We need a six-axis industrial robot arm for the integrators who build panel-handling lines for car-part plants. They run three shifts, crash things now and then, and expect the robot to survive it. We'd build 400 a year. It must carry 150 kg, tool included, with the load's centre of gravity up to 250 mm in front of the tool flange and 200 mm off its axis. Reach is 2,610 mm from the waist axis to the wrist centre. Speeds are 100°/s on the three big axes, 150°/s on wrist roll and tilt and 220°/s on the flange. It has to work all the way round its base and also over its own head to stations behind it. The wrist should tilt at least 100° each way. Repeatability should be ±0.2 mm. If the power goes, every axis must hold its load.

The tool side is ISO 9409-1-160-6-M10. The robot should change tools by itself, and comes with a first vacuum gripper for sheet panels up to 7 kg. Our existing cabinet feeds it: 600 V drives, one 40-contact motor plug, one 12-contact M23 data plug and an 8 mm air hose. The fixed part has to stand within 1.1 m square on a concrete floor. Keep the complete machine under 1,400 kg, because many plants have only a 1.5 t hoist. Motors, gears and electronics need IP 64.

We're a machine builder with our own sand foundry and machine shop. The foundry can set at most twelve risers and twelve chills in one mould, so don't draw castings that need more.

---

**What the load asks of each axis**

1. *Load cases.* The load's centre lies 210 + 250 = 460 mm ahead of the wrist's centre and 200 mm aside, so √(460² + 200²) = 502 mm away. With everything level and the wrist tilted to point the load straight outward, it hangs 1,000 + 1,200 + 502 = 2,702 mm from the shoulder: 150 × 9.81 × 2.70 = 3,970 N m. I estimate another 4,450 N m for link arm, arm and wrist, so about 8,400 N m in all. At the elbow the load gives 150 × 9.81 × 1.70 = 2,500 N m and the wrist about 1,030 N m. At wrist roll and tilt the lever is 502 mm, so 740 N m plus the head's small weight. The flange axis sees 150 × 9.81 × 0.2 = 294 N m.

**Link lengths and where the elbow drive sits**

2. *Links.* The shoulder stands 410 mm out from the waist. The link arm is 1,000 mm and the forearm 1,200 mm with a 45 mm offset. Reach is 410 + 1,000 + √(1,200² + 45²) = 2,611 mm.
3. *Elbow drive at the elbow.* A parallelogram would keep the elbow's motor and reducer (24 + 46.5 kg) down at the shoulder and save 70.5 × 9.81 × 1.0 = 690 N m there. But its rods would block the fold over the robot's head. With the drive at the elbow and a one-sided link arm, the elbow swings from −210° to +58°.

**Holding up the arm**

4. *Main drives.* Waist, shoulder and elbow each have a motor of the same type: 26 N m, 78 N m peak, 3,200 rpm. Through 185:1 cycloidal reducers it gives 3,200 × 6 / 185 = 104°/s and, after losses, about 4,000 N m continuous at waist and shoulder. The elbow's smaller reducer is limited to 3,900 N m. The reducers have their own angular-contact output bearings, so the castings need no separate main bearings.
5. *Counterbalance.* 8,400 N m is twice what the shoulder drive can hold continuously. A hydropneumatic cylinder (70 mm bore, 40 mm rod) therefore pulls on a pin 185 mm from the axis. At 125 bar it pulls 2,592 mm² × 12.5 = 32 kN. With the link arm level its lever is 178 mm, which takes off 5,800 N m and leaves about 2,600. A steel spring with the same flat curve (27 to 32 kN over 213 mm, or 24 N/mm) would first have to be compressed by 1.1 m.
6. *Screwed joints.* Twelve M16 screws on a 280 mm circle hold the link arm. At about 110 kN each and a friction of 0.12 they carry 12 × 110 × 0.12 × 0.14 = 22 kN m, against a 12 kN m peak.

**More than a full turn at the waist**

7. *Stop.* The waist turns ±185°, which no fixed dog allows. A dog on the column drags a toothed ring, which meets a polyurethane buffer at ±187°. Shoulder, elbow and tilt have plain buffers 1 to 1.5° beyond their ranges.
8. *Cables.* They lie in a U-loop inside a 766 mm drum, between the base's floor and the turning deck. Two conduits carry them past shoulder and elbow. No motor wiring enters the wrist.

**A slim wrist, driven from behind the elbow**

9. *Motor place.* Three 10.6 kg motors stand on the arm's rear face. Put at the wrist, they would add 31.8 × 9.81 × 1.54 = 480 N m to the elbow, which has only about 370 N m to spare.
10. *Concentric shafts.* A 50 mm tube drives roll, a 30 mm tube inside it drives the flange, and a 15 mm shaft inside that drives tilt. The inner shaft's free span of about 900 mm would whirl near 2,200 rpm, below its 3,000 rpm. A bronze bush at half length ties it to the 30 mm tube; together they whirl near 4,300 rpm.
11. *Gears before reducers.* Mitre gears and toothed belts turn the corners, and the reducers (119, 119 and 81:1) come last, so gear play is divided by them. Two pairs with 0.1 mm at 35 mm radius give 0.0057 / 81 = 0.07 mrad at the flange, or 0.014 mm at 200 mm.
12. *Weakest shaft section.* The relief behind the small spline is 10.6 mm across. At the motor's 27 N m peak it takes 16 × 27,000 / (π × 10.6³) = 115 MPa, so the shafts are of hardened 100Cr6. The relief's corners are drawn sharp: they need a radius and a fatigue sum.

**Standing on the floor, and the tool**

13. *Foot.* The base is ductile iron, since its weight does no harm. Eight M24 bolts hold it on four 300 × 300 × 25 mm bedplates. They weigh 71 kg, where one 900 mm square plate would weigh 159 kg.
14. *Tool.* A bought changer for 150 kg passes four air lines. The gripper is a welded frame of 40 mm tube with four 40 mm cups. At 0.6 bar vacuum they hold 4 × 1,257 × 0.06 = 300 N; a 7 kg panel weighs 69 N.

**How the pieces are made, 400 sets a year**

- Column, link arm, arm housing, extension, wrist castings: A356, sand-cast, heat-treated to T6, then milled. At this volume patterns pay and dies don't. Heavy places must either look up to a riser or be reachable by a chill.
- Shafts, sleeves, pulleys, flange: turned, with splines hobbed and running surfaces ground. Hubs that slide are splined; pressed hubs hold by interference, with a key as back-up.
- Bevel gears: 16MnCr5, case-hardened and lapped in pairs, which stay together.
- Plates, brackets, lid, drum: laser-cut sheet, bent or rolled where needed.
- Bought: motors with brakes and resolvers, reducers, bearings, seals, belts, accumulators, valves, changer.

**Order of assembly and service**

- On a stand, join base, waist reducer and column; the column's screws are driven from below through holes in the base's floor. Then bolt the base to the anchored bedplates.
- Add link arm and shoulder drive.
- On a bench, fit the drive tubes in the arm. Build the wrist apart, shim its gears, plug it on to the tubes and slide the inner shaft in from the rear. For service it unplugs at three splines.
- Set the two arm belts by sliding their motors, and the two wrist belts by eccentric idlers.
- Hang the arm, pin in the counterbalance and charge it.
- Fit valves, connector box, cables and drum, then changer and gripper. Zero five axes with gauge cartridges and the flange by its marks.

**Check against the brief**

- Reach 2,610 mm: met, 2,611 mm.
- 150 kg at the stated centre: met at the flange (294 of 560 N m). Elbow (about 3,530 of 3,900), roll and tilt (under 800 of 880 and 860) have a tenth or less to spare on estimated weights, so the arm must be weighed and their motors' currents measured before release. **Missed in two regions of the shoulder's range**, where the counterbalance pushes with the load. Leaning back 40° with the arm level forward, I get about 4,300 N m against 4,000 continuous; leaning forward about 40° with the forearm folded back overhead, about 4,500 N m. The robot may pass through both, but shouldn't dwell there under power with full load. Oil and nitrogen must be charged a sixth lower: that leaves about 4,300 − 640 = 3,660 N m leaning back, and 8,400 − 5,800 × 5/6 = 3,570 with the link arm level. Folded overhead, the worst lean is then about 25°: load and arms give 3,530 − (8,400 − 3,530) × sin 25° = 1,470 and the cylinder 27,800 × 0.106 × 5/6 = 2,450, so 3,920 N m. That is only 2% under the limit, on estimated weights and losses, so the shoulder motor's current must be measured in that pose before the robot may dwell there.
- Speeds: met one axis at a time (104, 151 and 222°/s). With all three wrist axes at full speed the flange motor would need about 3,020 rpm, so the controller trims it by under 1%.
- All round, and overhead: met in travel, ±185° and −210°; with full load overhead, the shoulder's limit above applies.
- Tilt 100°: met, ±120°.
- Holding without power: met. Shoulder and elbow brakes give 50 × 185 = 9,250 N m, against 8,400 with the counterbalance empty and 3,530; gear losses help. Roll and tilt have 12 × 119 = 1,430 against 800, the flange 12 × 81 = 970 against 294.
- Repeatability ±0.2 mm: to be tested.
- Flange, cabinet plugs and air hose: met, with six M10 on 160 mm, 40 and 12 contacts and an 8 mm fitting.
- Tool change: drawn but not yet met, as no sensor reports that the changer has locked, so a tool could fall. The changer must get one, wired to the cabinet, which then lets the robot lift only a locked tool. The model that follows still lacks this sensor, the larger cups, the lower charge, the radii in the shafts' reliefs and the drum's liner; all five hold up its release. 7 kg panels: met on holding force when flat; fast moves to be tested. Upright, at a friction of 0.5, the cups carry 150 N, and a safety factor of 2 leaves under 1 m/s² for moving. They must be 60 mm wide: 4 × 2,827 × 0.06 × 0.5 = 339 N.
- 1.1 m square: met, 946 mm over foot and sockets, which leaves 154 mm for the plugs. The anchors' load in an emergency stop must still be worked out for the concrete.
- Mass under 1,400 kg: met, about 1,240 kg complete.
- IP 64: designed in for motors, gear rooms, plugs and board cover, to be tested. The cable drum is only drained and holds jacketed cables.
- Twelve risers and twelve chills: not shown. They must be counted for each casting, then confirmed by trial pours.
- Three shifts and crashes: not shown. The life of reducers, bearings and belts must be worked out, and a full-speed crash for reducers, wrist shafts and stops.

Weak spots still open:
- The elbow and tool conduits bend tightly at the far ends of travel, and must be cut to length closely; their least bend radius is to be checked there.
- The data bundle rubs on the drum, which needs a plastic liner.
- Roll and flange axes have no hard stops, so an overrun can tear the tool conduit; they need safety-rated limits in the controller.
- One wall in the wrist head, between the two reducers' rooms, is cast about 9 mm thick but milled down to 2.5 mm at its thinnest, so each head must be tested for leaks.
- Some cut edges, such as the drum's ends, need brushing by hand.

design.py (build123d, millimetres) builds the pieces and their assembly, and ends with product, the parts list, where each made piece names the folder of its shop programs. Its other words: bodies: what moves as one, the first standing still; joins: how the copies of a body hold; joints: a tree, each at 0 in the pose drawn; stops: copies that meet at the end of a range; loops: pins that close a linkage; couples: gears, screws, belts and cables; followers: pushed along until they touch; order: each copy with the way it comes from, and how far; show: about six seconds of the product at work; stands: false if it is held, hung or bolted down; mounted: what a wall, door or bench holds; pushed: stays until it is moved on; yearly: how many are made in a year; spec: the ratings, loads, sizes and flows of such a product; drives: what moves each axis; tools: tool points with their payload; unit: two parts of one bought reducer or screw; harnesses: wires and cables with their ends, holds and runs, cut to length; tolerances: datums, sizes and fits that matter, by piece. Part 1 of 5:

FILE: design.py
"""Six-axis industrial robot, 150 kg, 2610 mm reach, on its bedplates, with tool changer and frame gripper."""
import math
from dataclasses import dataclass
from functools import cache

from build123d import *


# ---------------------------------------------------------------- sizes

# Axes. Each link is drawn with X forward, Y to its left and Z up.
SHOULDER_X, SHOULDER_Z, LINK_LENGTH = 410, 865, 1000
ARM_OFFSET, ARM_LENGTH, FLANGE_X = 45, 1200, 210
POSE = {"A1": -82, "A2": -29, "A3": 22, "A4": 0, "A5": 97, "A6": 8}
RANGE = {"A1": (-185, 185), "A2": (-40, 93), "A3": (-210, 58), "A4": (-350, 350), "A5": (-120, 120), "A6": (-350, 350)}
RATIO = {"A1": 185, "A2": 185, "A3": 185, "A4": 119, "A5": 119, "A6": 81}

# Shop sizes: machining stock, lead-in chamfer, edge break, play of a spigot, interference of a hub, and oversize of a bearing's seat (k5).
STOCK, LEAD, EDGE, PLAY, TIGHT, SEAT = 3, 0.5, 0.5, 0.06, 0.02, 0.01
PITCH = {3: 0.5, 4: 0.7, 5: 0.8, 6: 1, 8: 1.25, 10: 1.5, 12: 1.75, 16: 2, 20: 2.5, 24: 3}
CLEAR = {3: 3.4, 4: 4.5, 5: 5.5, 6: 6.6, 8: 9, 10: 11, 12: 13.5, 16: 17.5, 20: 22, 24: 26}
COUNTERBORE = {5: 10, 6: 11, 8: 14.5, 10: 18, 12: 20, 16: 26, 20: 33}
CAP_HEAD = {3: (5.5, 2.5), 4: (7, 3), 5: (8.5, 4), 6: (10, 5), 8: (13, 6), 10: (16, 8), 12: (18, 10), 16: (24, 14), 20: (30, 17)}  # ISO 4762: head, key
WASHERS = {6: (6.4, 12, 1.6), 8: (8.4, 16, 1.6), 10: (10.5, 20, 2), 12: (13, 24, 2.5), 20: (21, 37, 3), 24: (25, 44, 4)}  # ISO 7089: bore, outside, thickness


@dataclass(frozen=True)
class Motor:
    """A servo motor on an IEC flange: face at z = 0, shaft toward +Z."""
    square: float
    flange: float
    length: float
    spigot: float
    circle: float
    screw: int
    shaft: float
    shaft_length: float
    key: float
    key_top: float
    take_up: float = 0  # its flange holes are slotted this far both ways, to set a belt


@dataclass(frozen=True)
class Reducer:
    """A cycloidal reducer with its own output bearings: seat at z = 0, output toward +Z. Screws are (circle, count, thread)."""
    d: float
    case: float
    length: float
    spigot: float
    spigot_length: float
    carrier: float
    pilot: float
    case_screws: tuple
    carrier_screws: tuple


MAIN_MOTOR = Motor(190, 18, 275, 180, 215, 12, 32, 58, 10, 19)
WRIST_MOTOR = Motor(142, 14, 215, 130, 165, 10, 32, 58, 10, 19, 3)
# The reducers are built to the robot maker's sizes, and come greased and with their seals
MAIN_GEAR = Reducer(480, 95, 130, 380, 8, 330, 120, (436, 10, 20), (280, 12, 16))
ELBOW_GEAR = Reducer(350, 37, 62, 270, 53, 246, 120, (320, 20, 10), (205, 18, 12))
HOLLOW_GEAR = Reducer(232, 62, 70, 176, 5, 164, 110, (206, 12, 8), (138, 12, 8))
WRIST_GEAR = Reducer(192, 57, 60, 156, 5, 146, 60, (172, 12, 8), (124, 12, 8))
INPUT_D = 70  # eccentric input of every reducer
CASE_SINK = {MAIN_GEAR: 21, WRIST_GEAR: 11}  # depth of the counterbores in a case

# Bedplates, base and drum
BED, BED_SIZE, BED_SPAN = 25, 300, 900
ANCHORS = ((315, 410), (410, 315))
FOOT_D, FOOT_CIRCLE, FOOT_PAIR, FOOT_PAD, BOLT_FACE, FOOT_BLOCK = 924, 856, 16, 40, 37, 95
FLOOR_Z, DRUM_D, DRUM_SHEET, DRUM_TOP, DRUM_SPAN = 125, 766, 3, 496, 163
DRUM_SCREW_Z, DRUM_SCREWS, DRUM_BAND, BAND_R = 110, (13, 59, 104, 150), 60, DRUM_D / 2 + 1.5 * DRUM_SHEET
WAIST_Z, WAIST_MOTOR_Z = 475, 600
PEDESTAL_Z = WAIST_Z - MAIN_GEAR.length

# Connector box: its back at z = 0, its open side toward +Z, Y up
BOX_W, BOX_H, BOX_DEPTH, BOX_WALL, BOX_FLOOR, BOX_X, LID = 280, 400, 51, 7, 14, -387, 4
BOARD_W, BOARD_H, BOARD_AT, STANDOFF = 110, 160, (-45, -10), 10
CAN_W, CAN_H, CAN_DEPTH, GASKET, GASKET_SQUEEZE = 126, 200, 45, 2, 0.3  # the board's cover
MOTOR_SOCKET_AT, DATA_SOCKET_AT, AIR_INLET_AT = (62, 35), (62, -100), (10, -138)

# Column
DECK_D, DECK_Z, DECK_TOP = 900, 500, 534
BARREL_R, BARREL_RIGHT, BARREL_LEFT, BARREL_RIBS = 280, -105, 168, (-38, 46)
SHOULDER_Y, SHOULDER_WALL, SHOULDER_MOTOR_Y = -10, 29, 150
TAIL_RIGHT, TAIL_LEFT, TAIL_WALL = -122, 130, 20
TAIL_COVER, TAIL_COVER_AT = (320, 150, 3), (-205, 640)

# End stops: the buffers are met squarely so far beyond each range, and are squeezed about 10 mm by the drive's peak torque
OVERRUN, BUFFER_D, BUFFER, BUFFER_PITCH = {"A1": 2, "A2": 1, "A3": 1, "A5": 1.5}, 30, 25, 32
STOPS = {axis: (RANGE[axis][0] - angle, RANGE[axis][1] + angle) for axis, angle in OVERRUN.items()}
# A1 turns more than once: a dog on the column drags a toothed ring to a buffer on either side
DOG_ANGLE, DOG_W, DOG_FOOT, RING_BORE, RING, RING_TOOTH, RING_POSE = 18, 40, 22, 332, 25, 13, 8
RING_Z, RING_SWING = PEDESTAL_Z - 14, STOPS["A1"][1] - 180 + RING_TOOTH
# Zeroing: at 0 degrees the feeler of a gauge cartridge on A1 to A5 drops into a notch in the other link; A6 has two marks
GAUGES, SHOULDER_GAUGE, ROLL_GAUGE_R = {"Gauge cartridge": 38, "Long gauge cartridge": 76}, (226, 225), 124

# Link arm: half widths of its inner and outer face at the shoulder, and their taper
LINK_IN, LINK_OUT, LINK_WALL, LINK_PARTING = -150, -405, 16, -178
LINK_HALF, LINK_FLAT, LINK_TAPER = 187, 108, (0.08, 0.055)
LINK_FOOT_Y, LINK_TOP_Y, LINK_TOP_WALL = SHOULDER_Y - MAIN_GEAR.length, -175, 27

# Counterbalance: lengths run from its rear pivot.
# It is filled to 105 bar with the link arm upright; with the link arm level, 125 bar pull 32 kN and take 5800 N m off A2
PIVOT, CRANK, BALANCER_Y, EYE_W, PIN_D, PIN_LENGTH = (-380, 835), 185, -225, 46, 40, 140
CYLINDER_D, CYLINDER_BORE, TUBE_FROM, MANIFOLD_FROM, MANIFOLD = 88, 70, 100, 400, 60
ROD_D, ROD_LENGTH, PISTON, EYE_NECK, STUD = 40, 354, 36, 88, 32
ACCUMULATORS = ((-73, 165), (73, 165))
PIN_LOCK, PIN_GROOVE, GUIDE_FLANGE, PIVOT_BEARING, SPACER, PORT_SEAL = 115, (36, 12), 8, (PIN_D, 68, 38), 6, 1.5

# Arm: rows of x, bottom, top, half width and corner radius
ARM_ROWS = ((-215, -205, 292, 106, 32), (-60, -188, 256, 110, 38), (120, -148, 204, 110, 50), (290, -102, 172, 110, 74), (455, -70, 160, 110, 100))
ARM_REAR, ARM_FRONT, ARM_WALL, ARM_FLANGE_D, ARM_PILOT = -235, 485, 13, 246, 170
ELBOW_Y, ELBOW_MOTOR_Y = LINK_TOP_Y + ELBOW_GEAR.length, 124
PAD_X, PAD_Z, PAD_HOLES = (-215, 275), 322, 80
WEB_X, MOTOR_PITCH = -135, 168
EXTENSION, TUBE_D = 200, 232

# Wrist, from its centre. A bevel cartridge is measured from the apex of its gears.
BEVEL_X, CHEEK_IN, CHEEK_OUT, COVER, LEFT_CHEEK = -272, -74, -122, 32, 146
SLEEVE_D, SLEEVE_FROM, SLEEVE_SEAT, SLEEVE_TO, SHIM = 80, 50, 90, 96, 0.5
QUILL_D, QUILL_FROM, QUILL_COLLAR, QUILL_TO, QUILL_BEARINGS = 30, 37, (88, 98), 115, (52, 79)
CLOSURE = 0.015  # a quill's bore closes under its pressed bevel gear, so the needle cup's seat there is ground this much larger
SHAFT_D, SHAFT_FROM, SHAFT_TO, OUTER_TUBE_D = 15, 17, 147, 50
REAR_NEEDLE = QUILL_COLLAR[1] - 12  # the bevel shaft's second bearing lies under its quill's collar; cross and tilt shaft have theirs in the cover
THRUST_PARTS, END_PLAY = {"Thrust race": 2.75, "Thrust cage": 2, "Thrust washer": 1}, 0.03  # a thrust bearing, from the quill's end
THRUST, RING_GROOVE = sum(THRUST_PARTS.values()) + END_PLAY, (76, 82, 85.3)  # the groove is for the sleeve's O-ring
LARGE_BEVEL, SMALL_BEVEL, BACKLASH = (3.5, 20, 12), (2.5, 18, 9), 0.1  # module, teeth, face width; play of a pair
TILT_SEAT, NOSE_SEAT, BEVEL_ROOM = 58, 128, 120
NOSE_RECESS = HOLLOW_GEAR.pilot + 1  # close round the nose sleeve's flange, so that a wall stands between it and the A5 reducer
WRIST_REAR = BEVEL_X - SLEEVE_SEAT
BARREL = ARM_LENGTH + WRIST_REAR - HOLLOW_GEAR.length - ARM_FRONT - EXTENSION

# Belts (HTD 8M, grooves H8M of ISO 13050), keys (DIN 6885) and involute splines (module, teeth)
BELT_PITCH, PITCH_LINE, GROOVE_D, GROOVE_DEPTH, GROOVE_MOUTH, TIP_RADIUS = 8, 0.7, 5.25, 3.6, 7.3, 1
ARM_TEETH, WRIST_TEETH, ARM_PULLEY_W, WRIST_PULLEY_W, RIM = 32, 44, 22, 17, 2
BELT_X = {"A6": -226, "A4": -201}  # rear edge of each motor's pulley: both belts run over the motors' shafts
IDLER_D, IDLER_AT, ECCENTRIC, COLLAR, BELT_BACK = 55, 29.5, 2, 4, 2.4  # a wrist belt's idler, off the line of its pulleys
# A pressed hub carries twice the motor's 27 N m by its interference, and its key only backs it up; every hub that slides is splined
KEY, SHORT_KEY, LONG_KEY, KEYSEAT, KEYWAY = 5, 12, 16, 3, 2.3
SPLINE, SPLINE_LENGTH, LONG_PINION, SHORT_PINION = (1.25, 20), 34, 229, 185
SHAFT_SPLINE, QUILL_SPLINE, TUBE_SPLINE, PLUG_IN, RUN_OUT = (0.8, 16), (1, 27), (1, 47), 26, 12

# Tool, from the flange face
FLANGE_D, FLANGE_CIRCLE, FLANGE_RECESS = 200, 160, 100  # ISO 9409-1-160-6-M10
ADAPTER, CHANGER, TOOL_PLATE, BAR, BAR_WALL, TAB, RIVET_NUT = 45, 80, 20, 40, 3, 6, 9
FRAME_W, RAIL_Z, FOOT_Z, LEG_X = 650, 485, 830, 280
FRAME_Z = ADAPTER + CHANGER + TOOL_PLATE
CUPS, RAIL_CUPS = ((207, 632), (207, 727)), (-178, 178)  # four lips in one plane: they hold 300 N, for panels to 7 kg

# Valve plate and port block, in the arm's frame
PLATE, BLOCK_X, BLOCK_SIZE, PORT_PITCH = 8, 205, (80, 200, 72), (36, 33)

# Conduit clamps (DIN 3015-3)
CONDUIT_D, CLAMP_PITCH, CLAMP_H, CLAMP_W, CLAMP_COVER, BRACKET = 38, 56, 28, 30, 3, 5
SLEEVED_D = (32, 23)  # the motor and data bundles without conduit
HOSE_D, HOLDER_H, HOLDER_AT, ADAPTER_FLAT = 27, 50, (185, 90), 94  # the tool's conduit and its holders

# ---------------------------------------------------------------- sketches and features

CUT, KEEP = Mode.SUBTRACT, Mode.INTERSECT
CENTRE = ((0, 0),)


def on_x(x, way=1, y=0, z=0):
    """A plane across X that looks along way. Its own y is Z."""
    return Plane((x, y, z), x_dir=(0, way, 0), z_dir=(way, 0, 0))


def on_y(y, way=-1, x=0, z=0):
    """A plane across Y that looks along way. Its own x is X; its y is Z when it looks to -Y."""
    return Plane((x, y, z), x_dir=(1, 0, 0), z_dir=(0, way, 0))


def on_z(z, way=1, x=0, y=0):
    """A plane across Z that looks along way. Its own x is X."""
    return Plane((x, y, z), x_dir=(1, 0, 0), z_dir=(0, 0, way))


def polar(r, angle, x=0, y=0):
    return x + r * math.cos(math.radians(angle)), y + r * math.sin(math.radians(angle))


def circle_of(d, count, start=0):
    return [polar(d / 2, start + 360 * k / count) for k in range(count)]


def screw_circle(screws, half_step=True):
    return circle_of(*screws[:2], 180 / screws[1] * half_step)


def corners(w, h, x=0, y=0):
    return [(x + i * w / 2, y + j * h / 2) for i, j in ((-1, -1), (1, -1), (1, 1), (-1, 1))]


def outline(points, radius=0):
    """A flat face through corners (x, y) or (x, y, own radius)."""
    spots, runs = [Vector(p[0], p[1]) for p in points], []
    for k, here in enumerate(spots):
        r = points[k][2] if len(points[k]) > 2 else radius
        back, ahead = (spots[k - 1] - here).normalized(), (spots[(k + 1) % len(spots)] - here).normalized()
        half = math.radians(back.get_angle(ahead)) / 2
        if r:
            leg, middle = r / math.tan(half), (back + ahead).normalized() * (r / math.sin(half) - r)
            runs.append((here + back * leg, here + middle, here + ahead * leg))
        else:
            runs.append((here,))
    edges = []
    for run, following in zip(runs, runs[1:] + runs[:1]):
        if len(run) == 3:
            edges.append(Edge.make_three_point_arc(*run))
        if (run[-1] - following[0]).length > 1e-6:
            edges.append(Edge.make_line(run[-1], following[0]))
    return Face(Wire(edges))


def pad(plane, points, height, radius=0, mode=Mode.ADD):
    """Extrudes an outline from the plane."""
    extrude(plane * outline(points, radius), height, dir=plane.z_dir, mode=mode)


def wrapped(circles, grow=0):
    """A flat face whose edge runs anticlockwise round circles (x, y, radius); a negative radius is a hollow."""
    rounds = [(Vector(x, y), r + grow) for x, y, r in circles]
    normals = [math.atan2((b - a).Y, (b - a).X) - math.acos((p - q) / (b - a).length) for (a, p), (b, q) in zip(rounds, rounds[1:] + rounds[:1])]
    edges = []
    for k, ((centre, r), (ahead, q)) in enumerate(zip(rounds, rounds[1:] + rounds[:1])):
        sweep = (normals[k] - normals[k - 1]) % math.copysign(math.tau, r)
        ways = [Vector(math.cos(t), math.sin(t)) for t in (normals[k - 1], normals[k - 1] + sweep / 2, normals[k])]
        edges += [Edge.make_three_point_arc(*(centre + way * r for way in ways)), Edge.make_line(centre + ways[2] * r, ahead + ways[2] * q)]
    return Face(Wire(edges))


def blend(*sections, ruled=True, mode=Mode.ADD):
    """Lofts through sections of (plane, corners, radius)."""
    add(Solid.make_loft([(plane * outline(*rest)).outer_wire() for plane, *rest in sections], ruled), mode=mode)


def drafted(plane, circles, *ends, draft=1.5, edge=0, mode=Mode.ADD):
    """Extrudes an outline round circles from the plane to one or two ends, with draft and a rounded edge at each."""
    levels = sorted({0, *ends})
    solid = Solid.make_loft([(Plane.XY.offset(z) * wrapped(circles, -abs(z) * math.tan(math.radians(draft)))).outer_wire() for z in levels], True)
    if edge:
        solid = solid.fillet(edge, [e for e in solid.edges() if any(abs(e.center().Z - z) < 1e-3 for z in ends)])
    add(plane.location * solid, mode=mode)


def block(w, h, r, x=0, y=0):
    """The four corner circles of a rounded rectangle."""
    return [(*spot, r) for spot in corners(w - 2 * r, h - 2 * r, x, y)]


def sector(r0, r1, a0, a1):
    """A flat face between two radii and two angles."""
    inner, outer = ([polar(r, a) for a in (a0, (a0 + a1) / 2, a1)] for r in (r0, r1))
    return Face(Wire([Edge.make_three_point_arc(*outer), Edge.make_line(outer[2], inner[2]), Edge.make_three_point_arc(*inner[::-1]), Edge.make_line(inner[0], outer[0])]))


def spin(plane, points, radius=0, mode=Mode.ADD):
    """Revolves a profile of (diameter, height) or (diameter, height, corner radius) about the plane's normal."""
    profile = plane.location * (Plane.XZ * outline([(p[0] / 2, *p[1:]) for p in points], radius))
    revolve(profile, Axis(plane.origin, plane.z_dir), mode=mode)


def rod(plane, d, z0, z1, d1=None, edge=0, mode=Mode.ADD):
    """A cylinder or cone on the plane's normal, its far edge rounded."""
    spin(plane, [(0, z0), (d, z0), (d1 or d, z1, edge), (0, z1)], mode=mode)


def stepped(z0, steps, side, lead):
    """The line of a shaft (side 1) or bore (-1) from z0 through steps of (diameter, up to z), with lead-in chamfers."""
    points = []
    for k, (d, z1) in enumerate(steps):
        for z, way, other in ((z0, 1, k - 1), (z1, -1, k + 1)):
            rise = side * (d - steps[other][0]) / 2 if 0 <= other < len(steps) else 2 * lead
            c = min(lead, rise)
            points += [(d - 2 * side * c, z), (d, z + way * c)][::way] if rise > 0 else [(d, z)]
        z0 = z1
    return [p for k, p in enumerate(points) if math.dist(p, points[k - 1]) > 1e-6]


def turned(outside, inside=(), z0=0, lead=0.5, plane=Plane.XY):
    """A turned blank: steps of (diameter, up to z) outside and inside; a diameter of 0 is solid."""
    bore = stepped(z0, inside or [(0, outside[-1][1])], -1, lead)
    solid = [z for k, (d, z1) in enumerate(inside or [(0, outside[-1][1])]) if not d for z in (inside[k - 1][1] if k else z0, z1)]
    bore = [(0, z) if z in solid and d <= 2 * lead else (d, z) for d, z in bore if d or z in solid]
    spin(plane, stepped(z0, outside, 1, lead) + bore[::-1])


def relief(d, z0, z1):
    """A turned groove down to d."""
    spin(Plane.XY, [(d, z0), (d + 14, z0), (d + 14, z1), (d, z1)], mode=CUT)


@dataclass
class Cut:
    """A machined feature. Its plane lies on the finished face and looks at the tool."""
    kind: str
    name: str
    plane: Plane
    spots: tuple
    d: float
    depth: float = 0
    cored: float = 0  # the opening that is there before the cut
    above: float = 0  # how far metal may stand above the plane
    through: bool = False
    pitch: float = 0

    @property
    def drill_depth(self):
        return self.depth + (3 * self.pitch if self.kind == "tap" else 2 if self.kind == "ream" else 0) * (not self.through)


def faced(name, plane, d, cored=0, spots=CENTRE, above=STOCK):
    return Cut("face", name, plane, spots, d, 0, cored, above)


def planed(name, plane, rim, above=STOCK):
    return Cut("plane", name, plane, rim, 0, 0, 0, above)


def spigot(name, plane, d, outer, above):
    return Cut("spigot", name, plane, CENTRE, d, 0, outer, above)


def seat(name, plane, d, depth, cored=0, spots=CENTRE, above=0):
    return Cut("seat", name, plane, spots, d, depth, cored, above)


def drilled(name, plane, spots, d, depth, through=True, above=0):
    return Cut("drill", name, plane, spots, d, depth, 0, above, through)


def sunk(name, plane, spots, d, depth, above=0, pilot=0):
    return Cut("sink", name, plane, spots, d, depth, pilot, above)


def tapped(name, plane, spots, d, depth, through=False, fine=0):
    return Cut("tap", name, plane, spots, d, depth, through=through, pitch=fine or PITCH[d])


def reamed(name, plane, spots, d, depth, through=False):
    return Cut("ream", name, plane, spots, d, depth, through=through)


def slotted(name, plane, ends, width, depth):
    return Cut("slot", name, plane, ends, width, depth)


def back_faced(name, plane, spots, d, width):
    return Cut("back", name, plane, spots, d, width, 0, -0.5)


def broken(name, plane):
    return Cut("rim", name, plane, CENTRE, 0, EDGE)


def plate_rims(thickness):
    return [broken("upper edge", on_z(thickness)), broken("lower edge", on_z(0, -1))]


def rims(sides, plane):
    """The outlines of those sides of a piece that lie in the plane."""
    return [side.outer_wire() for side in sides.filter_by(plane) if plane.contains(side.center(), 1e-3)]


def machine(cuts):
    """Takes the machined features off the part in hand."""
    for cut in cuts:
        d, top, deep = cut.d, cut.above + 0.5, cut.drill_depth
        if cut.kind == "rim":
            chamfer([edge for rim in rims(faces(), cut.plane) for edge in rim.edges()], cut.depth)
            continue
        if cut.kind == "profile":
            extrude(Face(cut.cored.offset_2d(10), [cut.cored]), deep, dir=-cut.plane.z_dir, mode=CUT)
            continue
        if cut.kind == "teeth":
            extrude(cut.plane * Face(Wire.make_circle(d / 2 + 1), [wrapped(cut.spots).outer_wire()]), deep, dir=-cut.plane.z_dir, mode=CUT)
            continue
        if cut.kind == "plane":
            pad(cut.plane, cut.spots, top, mode=CUT)
            continue
        if cut.kind == "spigot":
            spin(cut.plane, [(d, 0), (cut.cored, 0), (cut.cored, top), (d, top)], mode=CUT)
            continue
        if cut.kind == "slot":
            a, b = map(Vector, cut.spots)
            along = (b - a).normalized() * d / 2
            across = Vector(-along.Y, along.X)
            rim = [a - along - across, b + along - across, b + along + across, a - along + across]
            pad(cut.plane.offset(-deep), [(p.X, p.Y) for p in rim], deep + top, d / 2, CUT)
            continue
        point = 0.18 * d * (cut.kind in ("drill", "tap", "ream") and not cut.through)
        mouth = [(d + 2 * LEAD, top), (d + 2 * LEAD, 0), (d, -LEAD)] if cut.kind in ("seat", "ream") and not cut.above else [(d, top)]
        foot = [(d, -cut.depth), (d - cut.pitch, -cut.depth), (d - cut.pitch, -deep)] if cut.kind == "tap" and not cut.through else [(d, -deep)]
        point *= foot[-1][0] / d
        tool = Solid.revolve(Plane.XZ * outline([(x / 2, z) for x, z in [(0, top), *mouth, *foot, (0, -deep - point)]]), 360, Axis.Z)
        add([cut.plane.location * Pos(x, y) * tool for x, y in cut.spots], mode=CUT)


def oilways(ways):
    """Passages of (mouth, depth), each tapped M16 x 1.5."""
    for plane, depth in ways:
        spin(plane, [(0, 3), (16, 3), (16, -12), (14.5, -12), (14.5, -depth), (0, -depth)], mode=CUT)


def cast(form, cores, cuts):
    """The casting is its form less its cores; then it is machined."""
    add(form)
    for core in cores:
        add(core, mode=CUT)
    machine(cuts)


def motor_seat(name, plane, motor, cored, depth, above=0):
    return [seat(f"{name} motor spigot", plane, motor.spigot, 6, cored, above=above), tapped(f"{name} motor screws", plane, circle_of(motor.circle, 4, 45), motor.screw, depth)]


def buffer_hole(plane):
    return tapped("buffer stud", plane, CENTRE, 8, 14)


def gauge_hole(plane, depth):
    return tapped("gauge cartridge", plane, CENTRE, 8, depth, through=True, fine=1)


def seal_seat(name, plane, wall):
    """For a shaft seal DIN 3760 28 x 47 x 7."""
    return [sunk(f"{name} pinion passage", plane, CENTRE, 36, wall + 2), seat(f"{name} seal", plane, 47, 7, 36)]


# ---------------------------------------------------------------- base frame

LEGS = (45, 135, 225, 315)
FOOT_BOLTS = [polar(FOOT_CIRCLE / 2, leg + side * FOOT_PAIR) for leg in LEGS for side in (-1, 1)]
FOOT_PINS = [polar(FOOT_CIRCLE / 2, leg) for leg in LEGS[::2]]
BOX_SCREWS, BOX_PINS, WAIST_GAUGE_X = ((-412, -92), (-412, 92)), ((-416, -107), (-416, 107)), -425
LOOP_R, LOOP_FIXED, LOOP_MOVING = 308, 122, 168  # the cable loop's radius and the angles of its clamps
DECK_CLAMP_ANGLES = {"deck": LOOP_MOVING, "slot": -125}
FLOOR_CLAMP, DECK_CLAMPS = polar(LOOP_R, LOOP_FIXED), [polar(LOOP_R, angle) for angle in DECK_CLAMP_ANGLES.values()]
DRAINS, EARTHS, EARTH_STUD = circle_of(640, 4), ((-305, -76), (-300, -150)), polar(422, 253)
WAIST_SCREWS = circle_of(*MAIN_GEAR.case_screws[:2], POSE["A1"] + 18)
HORN_ANGLES = {side: 180 + DOG_ANGLE + side * (RING_SWING + RING_TOOTH) for side in (-1, 1)}
HORN_FACE, HORN_Z = BUFFER - DOG_W / 2, RING_Z + RING / 2
HORN_TOP = HORN_Z + 18
WAIST_BUFFERS = [Plane(Rot(0, 0, angle) * on_y(side * HORN_FACE, -side, 264, HORN_Z).location * Rot(-1.5 * side, 0, 0)) for side, angle in HORN_ANGLES.items()]
DRUM_STARTS = (0.1, 359.9 - DRUM_SPAN)
DRUM_PLANES = [Plane((*polar(DRUM_D / 2, a + b), DRUM_SCREW_Z), x_dir=(0, 0, 1), z_dir=(*polar(1, a + b), 0)) for a in DRUM_STARTS for b in DRUM_SCREWS]


@cache
def base_form():
    """Pedestal, cable floor, the wall and horns of the A1 stop, and foot ring with its four legs; the core's print lies below z = 0."""
    with BuildPart() as form:
        spin(Plane.XY, [(824, -STOCK), (FOOT_D, -STOCK), (FOOT_D - 4, 24, 6), (828, 24, 6)])
        for leg in LEGS:
            foot, top = sector(380, 455, leg - 35, leg + 35), sector(380, 446, leg - 34, leg + 34)
            blocks = Solid.make_loft([(on_z(-STOCK) * foot).outer_wire(), (on_z(FOOT_BLOCK + STOCK) * top).outer_wire()], True)
            add(blocks.fillet(10, [e for e in blocks.edges() if 0 < e.center().Z < FOOT_BLOCK and e.center().length > 440]))
            pockets = [[leg - FOOT_PAIR, leg + FOOT_PAIR]] if leg in LEGS[::2] else [[leg - FOOT_PAIR], [leg + FOOT_PAIR]]
            for angles in pockets:
                for a in angles:
                    drafted(on_z(FLOOR_Z), [(*polar(FOOT_CIRCLE / 2, a), 40), (*polar(490, a), 56)], FOOT_PAD - FLOOR_Z, draft=3, mode=CUT)
                if len(angles) == 2:
                    add(Solid.make_loft([(on_z(z) * sector(r, 480, *angles)).outer_wire() for z, r in ((FOOT_PAD - 2, 398), (FLOOR_Z, 394))], True), mode=CUT)
        for x, y in FOOT_BOLTS:
            rod(on_z(0, x=x, y=y), 88, -STOCK, FOOT_PAD + STOCK, 84, edge=5)
        rod(on_z(FLOOR_Z, 1, *FLOOR_CLAMP), 112, -2, 3 + STOCK, 108)
        rod(Plane.XY, DRUM_D + 12, -STOCK, -40, DRUM_D)
        spin(Plane.XY, [(0, -STOCK), (DRUM_D + 12, -STOCK), (DRUM_D + 6, FLOOR_Z), (386, FLOOR_Z, 15), (344, PEDESTAL_Z + STOCK), (0, PEDESTAL_Z + STOCK)])
        wall = [on_z(z) * sector(251 - grow, 269 + grow, HORN_ANGLES[-1] - 4, HORN_ANGLES[1] + 4) for z, grow in ((FLOOR_Z - 2, 4), (RING_Z - 7, 0))]
        add(Solid.make_loft([face.outer_wire() for face in wall], True))
        for side, angle in HORN_ANGLES.items():
            flare = 2 * (HORN_Z - FLOOR_Z + 2) * math.tan(math.radians(1.5))
            drafted(Plane(Rot(0, 0, angle)).offset(FLOOR_Z - 2), block(36 + flare, 34 + flare, 9, 264, side * (HORN_FACE + 17)), HORN_TOP - FLOOR_Z + 2)
    return form.part


@cache
def base_cores():
    """The hollow under the floor, with sixteen ribs, a window between each two legs, and a hole for the driver under each screw of the column"""
    with BuildPart() as core:
        spin(Plane.XY, [(0, -50), (790, -50), (790, -STOCK), (772, -STOCK), (770, 70), (722, 90), (722, FLOOR_Z - 16, 6), (354, FLOOR_Z - 16, 25),
                        (316, PEDESTAL_Z - 30, 8), (240, PEDESTAL_Z - 30), (220, PEDESTAL_Z - 20), (90, PEDESTAL_Z - 20), (90, PEDESTAL_Z + 10), (0, PEDESTAL_Z + 10)])
        for leg in LEGS:
            extrude(on_z(-10) * sector(340, 404, leg + 33, leg + 57), 98, dir=(0, 0, 1))
            for a, b in ((-32.4, -27), (27, 32.4), (-7, 7))[:2 if leg in LEGS[::2] else 3]:
                extrude(on_z(-10) * sector(370, 428, leg + a, leg + b), 86, dir=(0, 0, 1))
            for a in range(leg - 27, leg + 28, 18):
                upright = Plane((0, 0, 0), x_dir=(*polar(1, a), 0), z_dir=(*polar(1, a - 90), 0)).offset(-8)
                pad(upright, [(400, 6), (400, 120), (185, 120), (168, 260), (150, 260), (150, 30, 20)], 16, mode=CUT)
        for x, y in WAIST_SCREWS:
            rod(on_z(FLOOR_Z, x=x, y=y), 36, -20, 12)
    return [core.part]


BASE_CUTS = [
    faced("sole", on_z(0, -1), FOOT_D + 20, 750),
    spigot("drum seat", on_z(FOOT_BLOCK), DRUM_D, DRUM_D + 24, FLOOR_Z - FOOT_BLOCK),
    spigot("drum ledge", on_z(FOOT_BLOCK), DRUM_D + 22, 898, STOCK),
    faced("reducer face", on_z(PEDESTAL_Z), 352, 80, above=STOCK + 1),
    spigot("drag ring's seat", on_z(RING_Z), RING_BORE, RING_BORE + 24, PEDESTAL_Z - RING_Z),
    seat("reducer pilot", on_z(PEDESTAL_Z), MAIN_GEAR.pilot, 7, 90),
    tapped("reducer screws", on_z(PEDESTAL_Z), screw_circle(MAIN_GEAR.carrier_screws), 16, 31, through=True),
    sunk("bolt faces", on_z(FOOT_PAD + STOCK), FOOT_BOLTS, 50, FOOT_PAD + STOCK - BOLT_FACE),
    drilled("bolt holes", on_z(BOLT_FACE), FOOT_BOLTS, CLEAR[24], BOLT_FACE),
    reamed("locating holes", on_z(FOOT_PAD - 2), FOOT_PINS, 20, FOOT_PAD - 2, through=True),
    tapped("box screws and earth stud", on_z(FOOT_BLOCK), (*BOX_SCREWS, EARTH_STUD), 8, 16),
    reamed("box pins", on_z(FOOT_BLOCK), BOX_PINS, 6, 8),
    sunk("earth faces", on_z(FLOOR_Z), EARTHS, 24, 1),
    tapped("earth screws", on_z(FLOOR_Z - 1), EARTHS, 8, 20, through=True),
    faced("clamp pad", on_z(FLOOR_Z + 3, 1, *FLOOR_CLAMP), 116),
    tapped("clamp screw", on_z(FLOOR_Z + 3, 1, *FLOOR_CLAMP), CENTRE, 8, 19, through=True),
]
BASE_JIG = [*[tapped("drum screws", plane, CENTRE, 6, 12) for plane in DRUM_PLANES], *map(buffer_hole, WAIST_BUFFERS)]
BASE_DRAINS = [drilled("drains", on_z(FLOOR_Z), DRAINS, 6.6, 16)]


def make_base_frame():
    with BuildPart() as base:
        cast(base_form(), base_cores(), BASE_DRAINS + BASE_CUTS + BASE_JIG)
    return base.part


def make_drag_ring():
    """It turns greased on the pedestal, under the A1 reducer. The flanks of its tooth lie flat on the dog's"""
    flank = [(Rot(0, 0, RING_TOOTH) * Pos(x, -DOG_W / 2)).position for x in (190, 283)]
    with BuildPart() as drag_ring:
        rod(Plane.XY, 394, 0, RING)
        pad(Plane.XY, [(p.X, -p.Y) for p in flank] + [(p.X, p.Y) for p in flank[::-1]], RING, 2)
        Hole(RING_BORE / 2 + 0.4)
    return drag_ring.part


SINK = {16: 33.6, 20: 40.4}  # ISO 10642 heads
DOG_LINE = [(240, 30, 20), (224, 94, 10), (172, 94, 6), (202, 24, 30)]
DOG_LINE += [(x, -y, r) for x, y, r in DOG_LINE[::-1]]
DOG_H, DOG_SCREWS = 50, [polar(MAIN_GEAR.case_screws[0] / 2, side * DOG_ANGLE) for side in (-1, 1)]
DOG_CUTS = [planed("shoulder", on_z(DOG_FOOT), [(*p, 11) for p in corners(88, 80, 208, side * (40 + DOG_W / 2))], DOG_H - DOG_FOOT) for side in (-1, 1)]


def make_waist_dog():
    """Screwed under the A1 reducer's case, its tooth toward +Z"""
    with BuildPart() as dog:
        pad(Plane.XY, DOG_LINE, DOG_H)
        machine(DOG_CUTS)
        with Locations(on_z(DOG_FOOT)), Locations(*DOG_SCREWS):
            CounterSinkHole(CLEAR[20] / 2, SINK[20] / 2, DOG_FOOT, 90)
    return dog.part


# ---------------------------------------------------------------- rotating column

SHOULDER = dict(x=SHOULDER_X, z=SHOULDER_Z)
BARREL_LINE = [(160, 535, 30), (345, 560, 55), (SHOULDER_X, SHOULDER_Z, BARREL_R)]
TAIL_LINE = [(-372, 540, 30), (300, 540, 30), (400, 1000, 140), (300, 950, 175), (-70, 1030, -180), (-388, 822, 34)]
TAIL_RELIEF = (2 * BARREL_R - 24, -BARREL_RIGHT - 4, -TAIL_RIGHT + 1, 2 * BARREL_R + 60)  # the cone by which the tail's right wall falls to the barrel
CABLE_WINDOW, CABLE_SLOT, TAIL_SLOT = (-215, 630), (10, -300), (-308, -30)
RISER_FOOT, RISER_Z = (235, -292), DECK_TOP - 2
REAR_PIN_Y, PIVOT_FACE_Y = (BALANCER_Y + side * (PIVOT_BEARING[2] / 2 + SPACER) for side in (-1, 1))
DECK_TIE_ANGLES = (122, 82)
DECK_TIES = [polar(280, angle) for angle in DECK_TIE_ANGLES]
TAIL_COVER_SCREWS = corners(TAIL_COVER[0] - 24, TAIL_COVER[1] - 24, *TAIL_COVER_AT)
# The link arm's buffers stand in pairs on the flanks of two lugs: the way they look along X, the flank, and the middle of the pair
SHOULDER_BUFFERS, ELBOW_BUFFERS, BUFFER_Y, LUG_Y = ((-1, -30, 286), (1, 100, 258)), ((-1, -30, 782), (1, 30, 782)), -132, -116
COLUMN_LUGS = [Plane(Pos(SHOULDER_X, 0, SHOULDER_Z) * Rot(0, angle, 0) * on_y(0, -1, x + side * BUFFER, z).location) for angle, (side, x, z) in zip(STOPS["A2"], SHOULDER_BUFFERS)]


def lens(d, bottom, top, edge):
    """A disc about Z, flat below, whose top falls away to both sides."""
    fall = d / 2 * math.tan(math.radians(1.1))
    with BuildPart() as disc:
        spin(Plane.XY, [(0, bottom - 1), (d, bottom - 1), (d - 2 * edge, top + 1), (0, top + 1)])
        pad(on_x(-d), [(d / 2 + 1, bottom), (d / 2 + 1, top - fall), (0, top), (-d / 2 - 1, top - fall), (-d / 2 - 1, bottom)], 2 * d, mode=KEEP)
    return disc.part


@cache
def rib_pockets():
    """The pockets between the ten ribs round the shoulder motor."""
    floor = SHOULDER_Y + SHOULDER_WALL + 2
    with BuildPart() as pockets:
        drafted(on_y(BARREL_LEFT + 2), [(178, 565, 18), (345, 581, 34), (SHOULDER_X, SHOULDER_Z, 247)], BARREL_LEFT + 2 - floor, edge=6)
        drafted(on_y(floor - 1), block(204, 204, 26, SHOULDER_X, SHOULDER_Z), floor - 1 - SHOULDER_MOTOR_Y - STOCK, mode=CUT)
        for a in range(18, 360, 36):
            rib = [(*polar(r, a, SHOULDER_X, SHOULDER_Z), 11) for r in (90, 390)]
            drafted(on_y(floor - 1), rib, floor + 3 - SHOULDER_MOTOR_Y, edge=5, mode=CUT)
        rod(on_y(0, 1, **SHOULDER), 168, BARREL_LEFT, floor, 158, edge=10)
    return pockets.part


@cache
def column_form():
    """Round deck, shoulder barrel and tail, parted at y = 0; the core's print stands over the motor well."""
    with BuildPart() as form:
        drafted(on_y(0), BARREL_LINE, -BARREL_LEFT, draft=4, edge=9)
        drafted(on_y(0), BARREL_LINE, -BARREL_RIGHT, edge=9)
        with BuildPart() as tail:
            drafted(on_y(0), TAIL_LINE, -TAIL_LEFT, -TAIL_RIGHT, edge=16)
            rod(on_y(0, **SHOULDER), *TAIL_RELIEF, mode=CUT)
            extrude(on_y(LUG_Y + 4, **SHOULDER) * sector(BARREL_R - 20, BARREL_R + 70, 90, 146), 20, dir=(0, -1, 0), mode=CUT)
        add(lens(DECK_D, DECK_Z, DECK_TOP, 2))
        add(lens(700, DECK_TOP - 14, DECK_TOP + 12, 36))
        rod(Plane.XY, MAIN_GEAR.d + 10, WAIST_Z - STOCK, DECK_Z + 5)
        spin(on_z(WAIST_Z), [(0, -5), (373, -5), (370, 30, 8), (262, 30, 8), (250, 10 - STOCK), (0, 10 - STOCK)], mode=CUT)
        for way, end in ((1, TAIL_LEFT + 8), (-1, STOCK - PIVOT_FACE_Y)):
            rod(on_y(0, way, *PIVOT), 122, 0, end, 104, edge=6)
        for angle in BARREL_RIBS:
            spin(on_y(0, 1, *polar(BARREL_R + 2, angle, SHOULDER_X, SHOULDER_Z)), [(0, -60), (46, -60, 16), (54, 0), (42, 100, 16), (0, 100)])
        for face, (side, x, z) in zip(COLUMN_LUGS, SHOULDER_BUFFERS):
            foot = -32 - 56 * (abs(x) + BUFFER + 28) / z
            blend(*[(face.offset(y), [(0, -32), (side * 56, foot), (side * 56, foot + 0.7 * h), (0, h - 32)], 2) for y, h in ((40, 24), (-BARREL_RIGHT - 5, 64), (-LINK_IN - 4, 64))])
        for x in (-305, -125, -20):
            pad(on_x(x - 8), [(TAIL_LEFT - 4, DECK_TOP - 6), (TAIL_LEFT + 36, DECK_TOP - 6), (TAIL_LEFT + 8, 800, 10), (TAIL_LEFT - 4, 812)], 16)
        for angle in (192, 214):
            drafted(on_y(TAIL_RIGHT + 4), [(*polar(r, angle, SHOULDER_X, SHOULDER_Z), 9) for r in (322, 410)], 20, edge=4)
        rod(on_y(TAIL_LEFT, 1, *PIVOT), 50, 0, 13, 48, edge=2)
        add(rib_pockets(), mode=CUT)
        for (x, y), z in ((RISER_FOOT, RISER_Z - 9), *[(at, DECK_Z + 7) for at in DECK_CLAMPS]):
            drafted(on_y(0), block(84, 38, 12, x, z), -y - math.copysign(55, y), draft=1.1)
        pad(on_z(RISER_Z), corners(96, 124, *RISER_FOOT), 13, 11, CUT)
        for x, y in DECK_TIES:
            rod(on_z(DECK_TOP + 5, x=x, y=y), 34, 0, 8, 40, mode=CUT)
        seat_y = -SHOULDER_Y + STOCK
        spin(on_y(0, **SHOULDER), [(0, STOCK), (370, STOCK), (372, seat_y), (490, seat_y), (496, 130), (0, 130)], mode=CUT)
        drafted(on_y(0), block(316, 460, 30, -50, 1000), -100, 92)
    return form.part


@cache
def column_cores():
    """The hollow of the tail, with the waist motor's well and pedestal."""
    left, right = TAIL_LEFT - TAIL_WALL, TAIL_RIGHT + TAIL_WALL
    with BuildPart() as core:
        extrude(on_y(left) * wrapped(TAIL_LINE, -TAIL_WALL - 2), left - right, dir=(0, -1, 0))
        pad(on_z(700), corners(340, left - right - 2, -50, (left + right) / 2), 600, 20)
        rod(on_y(0, **SHOULDER), 2 * BARREL_R - 16, -200, 200, mode=CUT)
        rod(on_y(TAIL_WALL, **SHOULDER), *TAIL_RELIEF, mode=CUT)  # the wall follows its cone at full thickness, and takes the counterbalance's thrust into the barrel
        extrude(on_y(-4) * wrapped(BARREL_LINE, -6), 200, dir=(0, 1, 0), mode=CUT)
        pad(on_z(DECK_Z), corners(200, 240), WAIST_MOTOR_Z + STOCK - DECK_Z, mode=CUT)
        rod(Plane.XY, 214, WAIST_MOTOR_Z + STOCK, 1000)
        rod(Plane.XY, 168, WAIST_MOTOR_Z + 10, WAIST_Z + 50)
        drafted(on_z(WAIST_MOTOR_Z - 36), block(172, 206, 20), WAIST_Z + 68 - WAIST_MOTOR_Z, edge=5)
        extrude(on_y(-6) * wrapped([(240, 562, 26), (430, 556, 26)]), 78, dir=(0, -1, 0))
        rod(on_y(0, -1, *PIVOT), 112, -150, 150, mode=CUT)
        rod(on_y(0, -1, *PIVOT), 72, -left + 4, 85)
        pad(on_y(left - 4), corners(90, 44, PIVOT[0] + 45, PIVOT[1] - 36), left + 70, 10)
        rod(on_y(0, -1, *PIVOT), PIN_D - 8, 0, 220)
        rod(on_y(0, -1, *CABLE_WINDOW), 100, -140, 140)
        pad(on_z(DECK_Z - 60), corners(110, 110, *TAIL_SLOT), 100, 30)
    with BuildPart() as slot:
        pad(on_z(DECK_Z - 60), corners(220, 112, *CABLE_SLOT), 120, 45)
    return [core.part, slot.part]


COLUMN_CUTS = [
    faced("waist reducer face", on_z(WAIST_Z, -1), MAIN_GEAR.d + 14, 360, above=STOCK + 1.5),
    seat("waist reducer spigot", on_z(WAIST_Z, -1), MAIN_GEAR.spigot, 10, 370),
    faced("waist seal boss", on_z(WAIST_Z + 10, -1), 260),
    *seal_seat("waist", on_z(WAIST_Z + 10, -1), 22),
    tapped("waist reducer screws", on_z(WAIST_Z, -1), screw_circle(MAIN_GEAR.case_screws), 20, 40),
    *[cut for at in DECK_CLAMPS for cut in (faced("clamp pad", on_z(DECK_Z - 2, -1, *at), 124, above=10), tapped("clamp screw", on_z(DECK_Z - 2, -1, *at), CENTRE, 8, 18))],
    planed("waist motor face", on_z(WAIST_MOTOR_Z), [(*p, 31.5) for p in corners(232, 200)], above=STOCK + 1),
    *motor_seat("waist", on_z(WAIST_MOTOR_Z), MAIN_MOTOR, 164, 25, above=0.1),
    seat("shoulder reducer face", on_y(SHOULDER_Y - STOCK, **SHOULDER), MAIN_GEAR.d + 4, STOCK, 368, above=1),
    seat("shoulder reducer spigot", on_y(SHOULDER_Y, **SHOULDER), MAIN_GEAR.spigot, 10),
    *seal_seat("shoulder", on_y(SHOULDER_Y + 10, **SHOULDER), 21),
    drilled("shoulder reducer screws", on_y(SHOULDER_Y, **SHOULDER), screw_circle(MAIN_GEAR.case_screws, False), CLEAR[20], SHOULDER_WALL + 2),
    sunk("screw faces", on_y(SHOULDER_Y + SHOULDER_WALL + 2, 1, **SHOULDER), screw_circle(MAIN_GEAR.case_screws, False), 38, 2, pilot=CLEAR[20]),
    planed("shoulder motor face", on_y(SHOULDER_MOTOR_Y, 1, **SHOULDER), [(*p, 11) for p in corners(210, 210)]),
    *motor_seat("shoulder", on_y(SHOULDER_MOTOR_Y, 1, **SHOULDER), MAIN_MOTOR, 164, 25),
    faced("pivot face", on_y(PIVOT_FACE_Y, -1, *PIVOT), 120),
    reamed("pivot bore", on_y(PIVOT_FACE_Y, -1, *PIVOT), CENTRE, PIN_D, 117, through=True),
]
REAR_LOCK = on_z(PIVOT[1] + PIN_GROOVE[0] / 2, 1, PIVOT[0], REAR_PIN_Y + PIN_LOCK)
DECK_DRAINS = [polar(352, angle) for angle in (-68, -30, 50, 90, 130, 212)]
COLUMN_JIG = [drilled("drains", on_z(DECK_TOP + 2), DECK_DRAINS, 6.6, DECK_TOP + 2 - DECK_Z),
              tapped("bracket screws", on_z(RISER_Z, 1, *RISER_FOOT), ((0, -32), (0, 32)), 8, 17), tapped("tie screws", on_z(DECK_TOP + 5), DECK_TIES, 6, 14),
              tapped("pin lock", REAR_LOCK.offset(38), CENTRE, 10, 42, through=True), tapped("cover screws", on_y(TAIL_RIGHT), TAIL_COVER_SCREWS, 6, 12),
              gauge_hole(on_z(DECK_Z, -1, WAIST_GAUGE_X), DECK_TOP - DECK_Z)]
COLUMN_OILWAYS = [(on_y(SHOULDER_Y + SHOULDER_WALL + 2, 1, *polar(160, angle, SHOULDER_X, SHOULDER_Z)), 26) for angle in (108, 288)]  # the A2 reducer's fill and drain


def make_column():
    with BuildPart() as column:
        cast(column_form(), column_cores(), COLUMN_JIG + COLUMN_CUTS)
        oilways(COLUMN_OILWAYS)
    return column.part


def make_tail_cover():
    return plate(corners(*TAIL_COVER[:2], *TAIL_COVER_AT), TAIL_COVER[2], 10, [(TAIL_COVER_SCREWS, CLEAR[6])])


# ---------------------------------------------------------------- link arm

LINK_BOSSES = [(side * x, z) for x, z in ((103, 468), (92, 628)) for side in (-1, 1)]
LINK_CLAMP, LINK_SINK = (0, 460), 22
CLEVIS_Y, CLEVIS_GAP = LINK_IN - PIN_LENGTH, EYE_W + 6
CLEVIS_LINE = [(-CRANK, 0, 46), (-160, 110, 16)]
CLEVIS_WEB = [(-CRANK, 0, 42), (-140, 70, 26), (-159, 250, 6)]  # backs the clevis inside the rear flank
CLEVIS_SLOT = [(-CRANK, 0, 54), *[(*polar(170, a, -CRANK), 28) for a in (215, 292)]]
CLEVIS_ARCH, CLEVIS_ROOT = [(-110, 12, 30), (*polar(80, 125, -CRANK), 34), CLEVIS_SLOT[1]], 12  # the slot's roof meets both cheeks in a radius
LINK_PADS = corners(58, 80, 0, 318)
LINK_LUGS = [(rear[1], front[1], min(rear[2], front[2]) - 34, max(rear[2], front[2]) + 34) for rear, front in (SHOULDER_BUFFERS, ELBOW_BUFFERS)]  # from and to in X, then in Z
LINK_BUFFERS = [on_x(x, side, BUFFER_Y, z + k * BUFFER_PITCH / 2) for side, x, z in SHOULDER_BUFFERS + ELBOW_BUFFERS for k in (-1, 1)]
LINK_GAUGES = [on_y(-182, -1, *polar(*SHOULDER_GAUGE)), on_z(LINK_LUGS[1][2], -1, y=BUFFER_Y)]


def link_section(z, wall=0):
    """Six-sided, with its narrow face outward."""
    half, flat = LINK_HALF - LINK_TAPER[0] * z - wall, LINK_FLAT - LINK_TAPER[1] * z - wall / 2
    side = [(half, LINK_IN - wall, 27 - wall), (half - 6, -310 + wall / 3, 70 - wall), (flat, LINK_OUT + wall, 28 - wall)]
    return on_z(z), side + [(-x, y, r) for x, y, r in side[::-1]]


def link_foot(grow, mode=Mode.ADD):
    """The flange on the shoulder reducer, the nose for its gauge cartridge and the counterbalance's clevis."""
    spin(on_y(0), [(0, -LINK_FOOT_Y - STOCK - grow), (322, -LINK_FOOT_Y - STOCK - grow), (326, 146 - grow), (386 + grow, 146 - grow, 4), (389 + grow, -LINK_PARTING),
                   (382 + grow, 250 + grow, 6), (350, 250 + grow, 6), (345, 193, 8), (246, 193), (216, 166, 10), (170, 166, 10), (110, 176, 40), (0, 176)], mode=mode)
    drafted(on_y(LINK_PARTING), [(*polar(*SHOULDER_GAUGE), 20 + grow), (*polar(180, SHOULDER_GAUGE[1]), 32 + grow)], -30, 12, mode=mode)
    drafted(on_y(LINK_PARTING), [(x, z, r + grow) for x, z, r in CLEVIS_LINE], -29 - grow, LINK_PARTING - CLEVIS_Y + STOCK + grow, edge=4, mode=mode)


def link_lug(x0, x1, z0, z1):
    drafted(on_y(LINK_IN - 1, 1), block(x1 - x0 + 2 * STOCK, z1 - z0 + 2 * STOCK, 4, (x0 + x1) / 2, -(z0 + z1) / 2), LUG_Y + STOCK - LINK_IN + 1)


@cache
def link_form():
    """The tube runs on past both mouths as the core's prints."""
    with BuildPart() as form:
        blend(link_section(-250), link_section(LINK_LENGTH + 200))
        link_foot(0)
        spin(on_y(0, z=LINK_LENGTH), [(0, 150), (290, 150), (292, -LINK_PARTING), (284, 330), (0, 330)])
        for x, z in LINK_BOSSES:
            rod(on_y(LINK_IN, 1, x, z), 38, -5, 4, 34, edge=2)
        for x, z in LINK_PADS:
            spin(on_y(LINK_OUT, -1, x, z), [(24, 1), (28, -2.5), (34, -2.5), (40, 1)], mode=CUT)
        for lug in LINK_LUGS:
            link_lug(*lug)
    return form.part

@cache
def link_cores():
    with BuildPart() as core:
        blend(link_section(-260, LINK_WALL), link_section(LINK_LENGTH + 210, LINK_WALL))
        pad(on_x(-300), [(-100, -330), (-100, -10), (-246, -10), (-300, 48, 110), (-420, 48), (-420, -330)], 600)
        pad(on_x(-300), [(-100, 1300), (-100, 820), (-152, 820), (-165, 821), (-180, 842), (-180, 975), (-322, 975), (-332, 850, 90), (-420, 800), (-420, 1300)], 600)
        blend(*[(on_z(z), corners(2 * half, 26, 0, y)) for z, half, y in ((740, 116, -164), (830, 110, -194), (900, 104, -194))], mode=CUT)
        link_foot(0.2, CUT)
        pad(on_y(-196), corners(300, 150, 0, 150), 68, 20)
        drafted(on_y(LINK_IN), CLEVIS_WEB, PIN_LENGTH, draft=0, edge=4, mode=CUT)
        spin(on_y(0, z=LINK_LENGTH), [(0, -LINK_TOP_Y - STOCK), (289, -LINK_TOP_Y - STOCK), (290, 180), (282, 325, 5), (0, 325)], mode=CUT)
        spin(on_y(LINK_TOP_Y - LINK_TOP_WALL - 2, z=LINK_LENGTH), [(0, 5), (156, 5, 4), (166, 0), (248, 0, 5), (256, 135), (0, 135)])
        drafted(on_y(BALANCER_Y + CLEVIS_GAP / 2), CLEVIS_ARCH, 0, CLEVIS_GAP, draft=0, edge=CLEVIS_ROOT)
        extrude(on_y(BALANCER_Y) * wrapped(CLEVIS_SLOT), CLEVIS_GAP / 2, both=True)
    return [core.part]


LINK_CUTS = [
    faced("shoulder face", on_y(LINK_FOOT_Y, 1), 330, above=STOCK + 1),
    seat("shoulder pilot", on_y(LINK_FOOT_Y, 1), MAIN_GEAR.pilot, 7),
    tapped("shoulder screws", on_y(LINK_FOOT_Y, 1), screw_circle(MAIN_GEAR.carrier_screws), 16, 38),
    faced("elbow face", on_y(LINK_TOP_Y, 1, z=LINK_LENGTH), 294),
    seat("elbow pilot", on_y(LINK_TOP_Y, 1, z=LINK_LENGTH), ELBOW_GEAR.pilot, 7),
    drilled("elbow screws", on_y(LINK_TOP_Y, 1, z=LINK_LENGTH), screw_circle(ELBOW_GEAR.carrier_screws), CLEAR[12], LINK_TOP_WALL + 2),
    sunk("screw faces", on_y(LINK_TOP_Y - LINK_TOP_WALL - 2, z=LINK_LENGTH), screw_circle(ELBOW_GEAR.carrier_screws), 25, 2),
    faced("clevis face", on_y(CLEVIS_Y, x=-CRANK), 64),
    reamed("clevis bore", on_y(CLEVIS_Y, x=-CRANK), CENTRE, PIN_D, PIN_LENGTH + 5, through=True),
    sunk("gauge face", LINK_GAUGES[0].offset(8), CENTRE, 18, 8),
    broken("edge of the shoulder face", on_y(LINK_FOOT_Y, 1)),
    broken("edge of the elbow face", on_y(LINK_TOP_Y, 1)),
    *[cut for x0, x1, z0, z1 in LINK_LUGS for cut in (
        planed("stop lug", on_y(LUG_Y, 1), [(*p, 11) for p in corners(x1 - x0 + 16, z1 - z0 + 16, (x0 + x1) / 2, -(z0 + z1) / 2)]),
        Cut("profile", "stop lug's flanks", on_y(LUG_Y, 1), CENTRE, 0, LUG_Y - LINK_IN - 1, (on_y(LUG_Y, 1) * outline([(x0, -z1), (x1, -z1), (x1, -z0), (x0, -z0)], 1)).outer_wire()))],
]
FRONT_LOCK = on_x(-CRANK - PIN_GROOVE[0] / 2, -1, CLEVIS_Y + PIN_LOCK)
LINK_JIG = [tapped("pin lock", FRONT_LOCK.offset(29), CENTRE, 10, 29, through=True), *map(buffer_hole, LINK_BUFFERS), gauge_hole(LINK_GAUGES[0], 34),
            drilled("gauge's passage", LINK_GAUGES[1], CENTRE, 7, 68), tapped("gauge cartridge", LINK_GAUGES[1], CENTRE, 8, 16, fine=1),
            tapped("equipment bosses", on_y(LINK_IN + 4, 1), [(x, -z) for x, z in LINK_BOSSES], 8, LINK_WALL + 4, through=True), tapped("equipment pads", on_y(LINK_OUT), LINK_PADS, 8, LINK_WALL, through=True)]


def make_link_arm():
    with BuildPart() as link:
        cast(link_form(), link_cores(), LINK_CUTS + LINK_JIG)
        with Locations(on_y(LINK_OUT, -1, *LINK_CLAMP)):
            CounterSinkHole(CLEAR[8] / 2, LINK_SINK / 2, LINK_WALL + 1, 90)
    return link.part


# ---------------------------------------------------------------- arm and extension

WRIST_MOTOR_Z = {"A4": ARM_OFFSET + MOTOR_PITCH, "A5": ARM_OFFSET, "A6": ARM_OFFSET - MOTOR_PITCH}
ARM_SCREWS, BARREL_SCREWS, ARM_DOWEL, BARREL_DOWEL = (220, 12, 10), (122, 12, 12), polar(104, 75), (0, 85)
EXTENSION_FLANGE, EXTENSION_WALL, NECK_RIB = 18, 22, 28
ARM_CAP_X, ARM_CAP_Y, CAP_D, CAP_HOLE, ARM_BRACKET = 352, 112, 90, SLEEVE_D - 8, (308, 62)
ARM_LUG = (-70, -224)  # the tip of the lug under the housing
ELBOW_STOCK = 11  # the raw casting lies on this face
STOP_ANGLE, STOP_Y, STOP_PLATE = sum(STOPS["A3"]) / 2 + 90, -120, 25  # the elbow's stop plate
STOP_SCREWS = [polar(215, STOP_ANGLE + angle) for angle in (-22, 0, 22)]
BEARING_SCREWS = ((0, -51), (0, 51))


def arm_section(x, bottom, top, half, radius, wall=0):
    """Top and bottom fall away from the parting at y = 0."""
    side = [(half - wall, bottom + wall + 3, radius - wall), (half - wall, top - wall - 3, radius - wall)]
    return on_x(x), [(0, bottom + wall), *side, (0, top - wall), *[(-y, z, r) for y, z, r in side[::-1]]]


@cache
def arm_form():
    """The housing with its motor wall, equipment pads and bosses; the front flange runs on as a core print."""
    with BuildPart() as form:
        blend(*[arm_section(*row) for row in ARM_ROWS], ruled=False)
        drafted(on_y(0), [(-219, -252, 22), (-180, -190, 20), (-205, 280, 20), (-229, 290, 12)], -100, 100, edge=8)
        for x, foot in zip(PAD_X, (270, 150)):
            drafted(on_y(0), [(x - 14, foot, 8), (x + 22, foot, 8), (x + 14, PAD_Z - 3, 8), (x - 14, PAD_Z - 3, 8)], -62, 62, edge=5)
        spin(on_x(0, z=ARM_OFFSET), [(0, 420), (208, 420), (ARM_FLANGE_D, 452, 10), (ARM_FLANGE_D, ARM_FRONT + 60), (0, ARM_FRONT + 60)])
        rod(on_y(0), ELBOW_GEAR.d + 10, 0, -ELBOW_Y + ELBOW_STOCK, ELBOW_GEAR.d + 3)
        for x, z in STOP_SCREWS:
            rod(on_y(0, -1, x, z), 56, 60, STOCK - STOP_Y, 52)
        x, z = ARM_LUG
        drafted(on_y(0), [(x, z + 44, 30), (x, z + 20, 20)], -60, 60, edge=8)
        drafted(on_y(-60), block(110, 60, 10, *ARM_BRACKET), -ELBOW_Y + STOCK - 60)
        drafted(on_y(60, 1), block(206, 206, 24), ELBOW_MOTOR_Y + STOCK - 60)
        rod(on_y(0, 1, ARM_CAP_X, ARM_OFFSET), 108, 60, ARM_CAP_Y + STOCK, 102)
    return form.part


@cache
def arm_cores():
    """Belt room and shaft tunnel, parted by the bearing web; the elbow reducer sits in a closed cup"""
    with BuildPart() as core:
        blend(*[arm_section(*row, ARM_WALL) for row in ARM_ROWS], ruled=False)
        pad(on_x(WEB_X - STOCK), corners(240, 140, 0, ARM_OFFSET), 27, mode=CUT)
        spin(on_y(0), [(0, 43), (296, 43, 10), (300, 82), (356, 82), (356, 120), (0, 120)], mode=CUT)
        for x, z in STOP_SCREWS:
            rod(on_y(0, -1, x, z), 40, 120, 68, mode=CUT)
        pad(on_y(-86), corners(100, 30, *ARM_BRACKET), 40, 12, CUT)
        pad(on_y(91, 1), corners(200, 200), 40, 24, CUT)
        rod(on_y(0, 1), 168, 60, 140)
        rod(on_y(0, 1, ARM_CAP_X, ARM_OFFSET), CAP_HOLE, 40, 130)
        rod(on_x(0, z=ARM_OFFSET), 68, WEB_X - 10, WEB_X + 30)
        spin(on_x(0, z=ARM_OFFSET), [(0, 440), (160, 440), (160, ARM_FRONT + STOCK), (260, ARM_FRONT + STOCK), (260, ARM_FRONT + 70), (0, ARM_FRONT + 70)])
        for z in WRIST_MOTOR_Z.values():
            rod(on_x(0, z=z), 123, -260, -205)
        pad(on_x(BELT_X["A6"]), corners(94, 2 * MOTOR_PITCH, 0, ARM_OFFSET), 14)
    with BuildPart() as cup:
        rod(on_y(0), 262, 130, 60, 260, edge=2)
    return [core.part, cup.part]
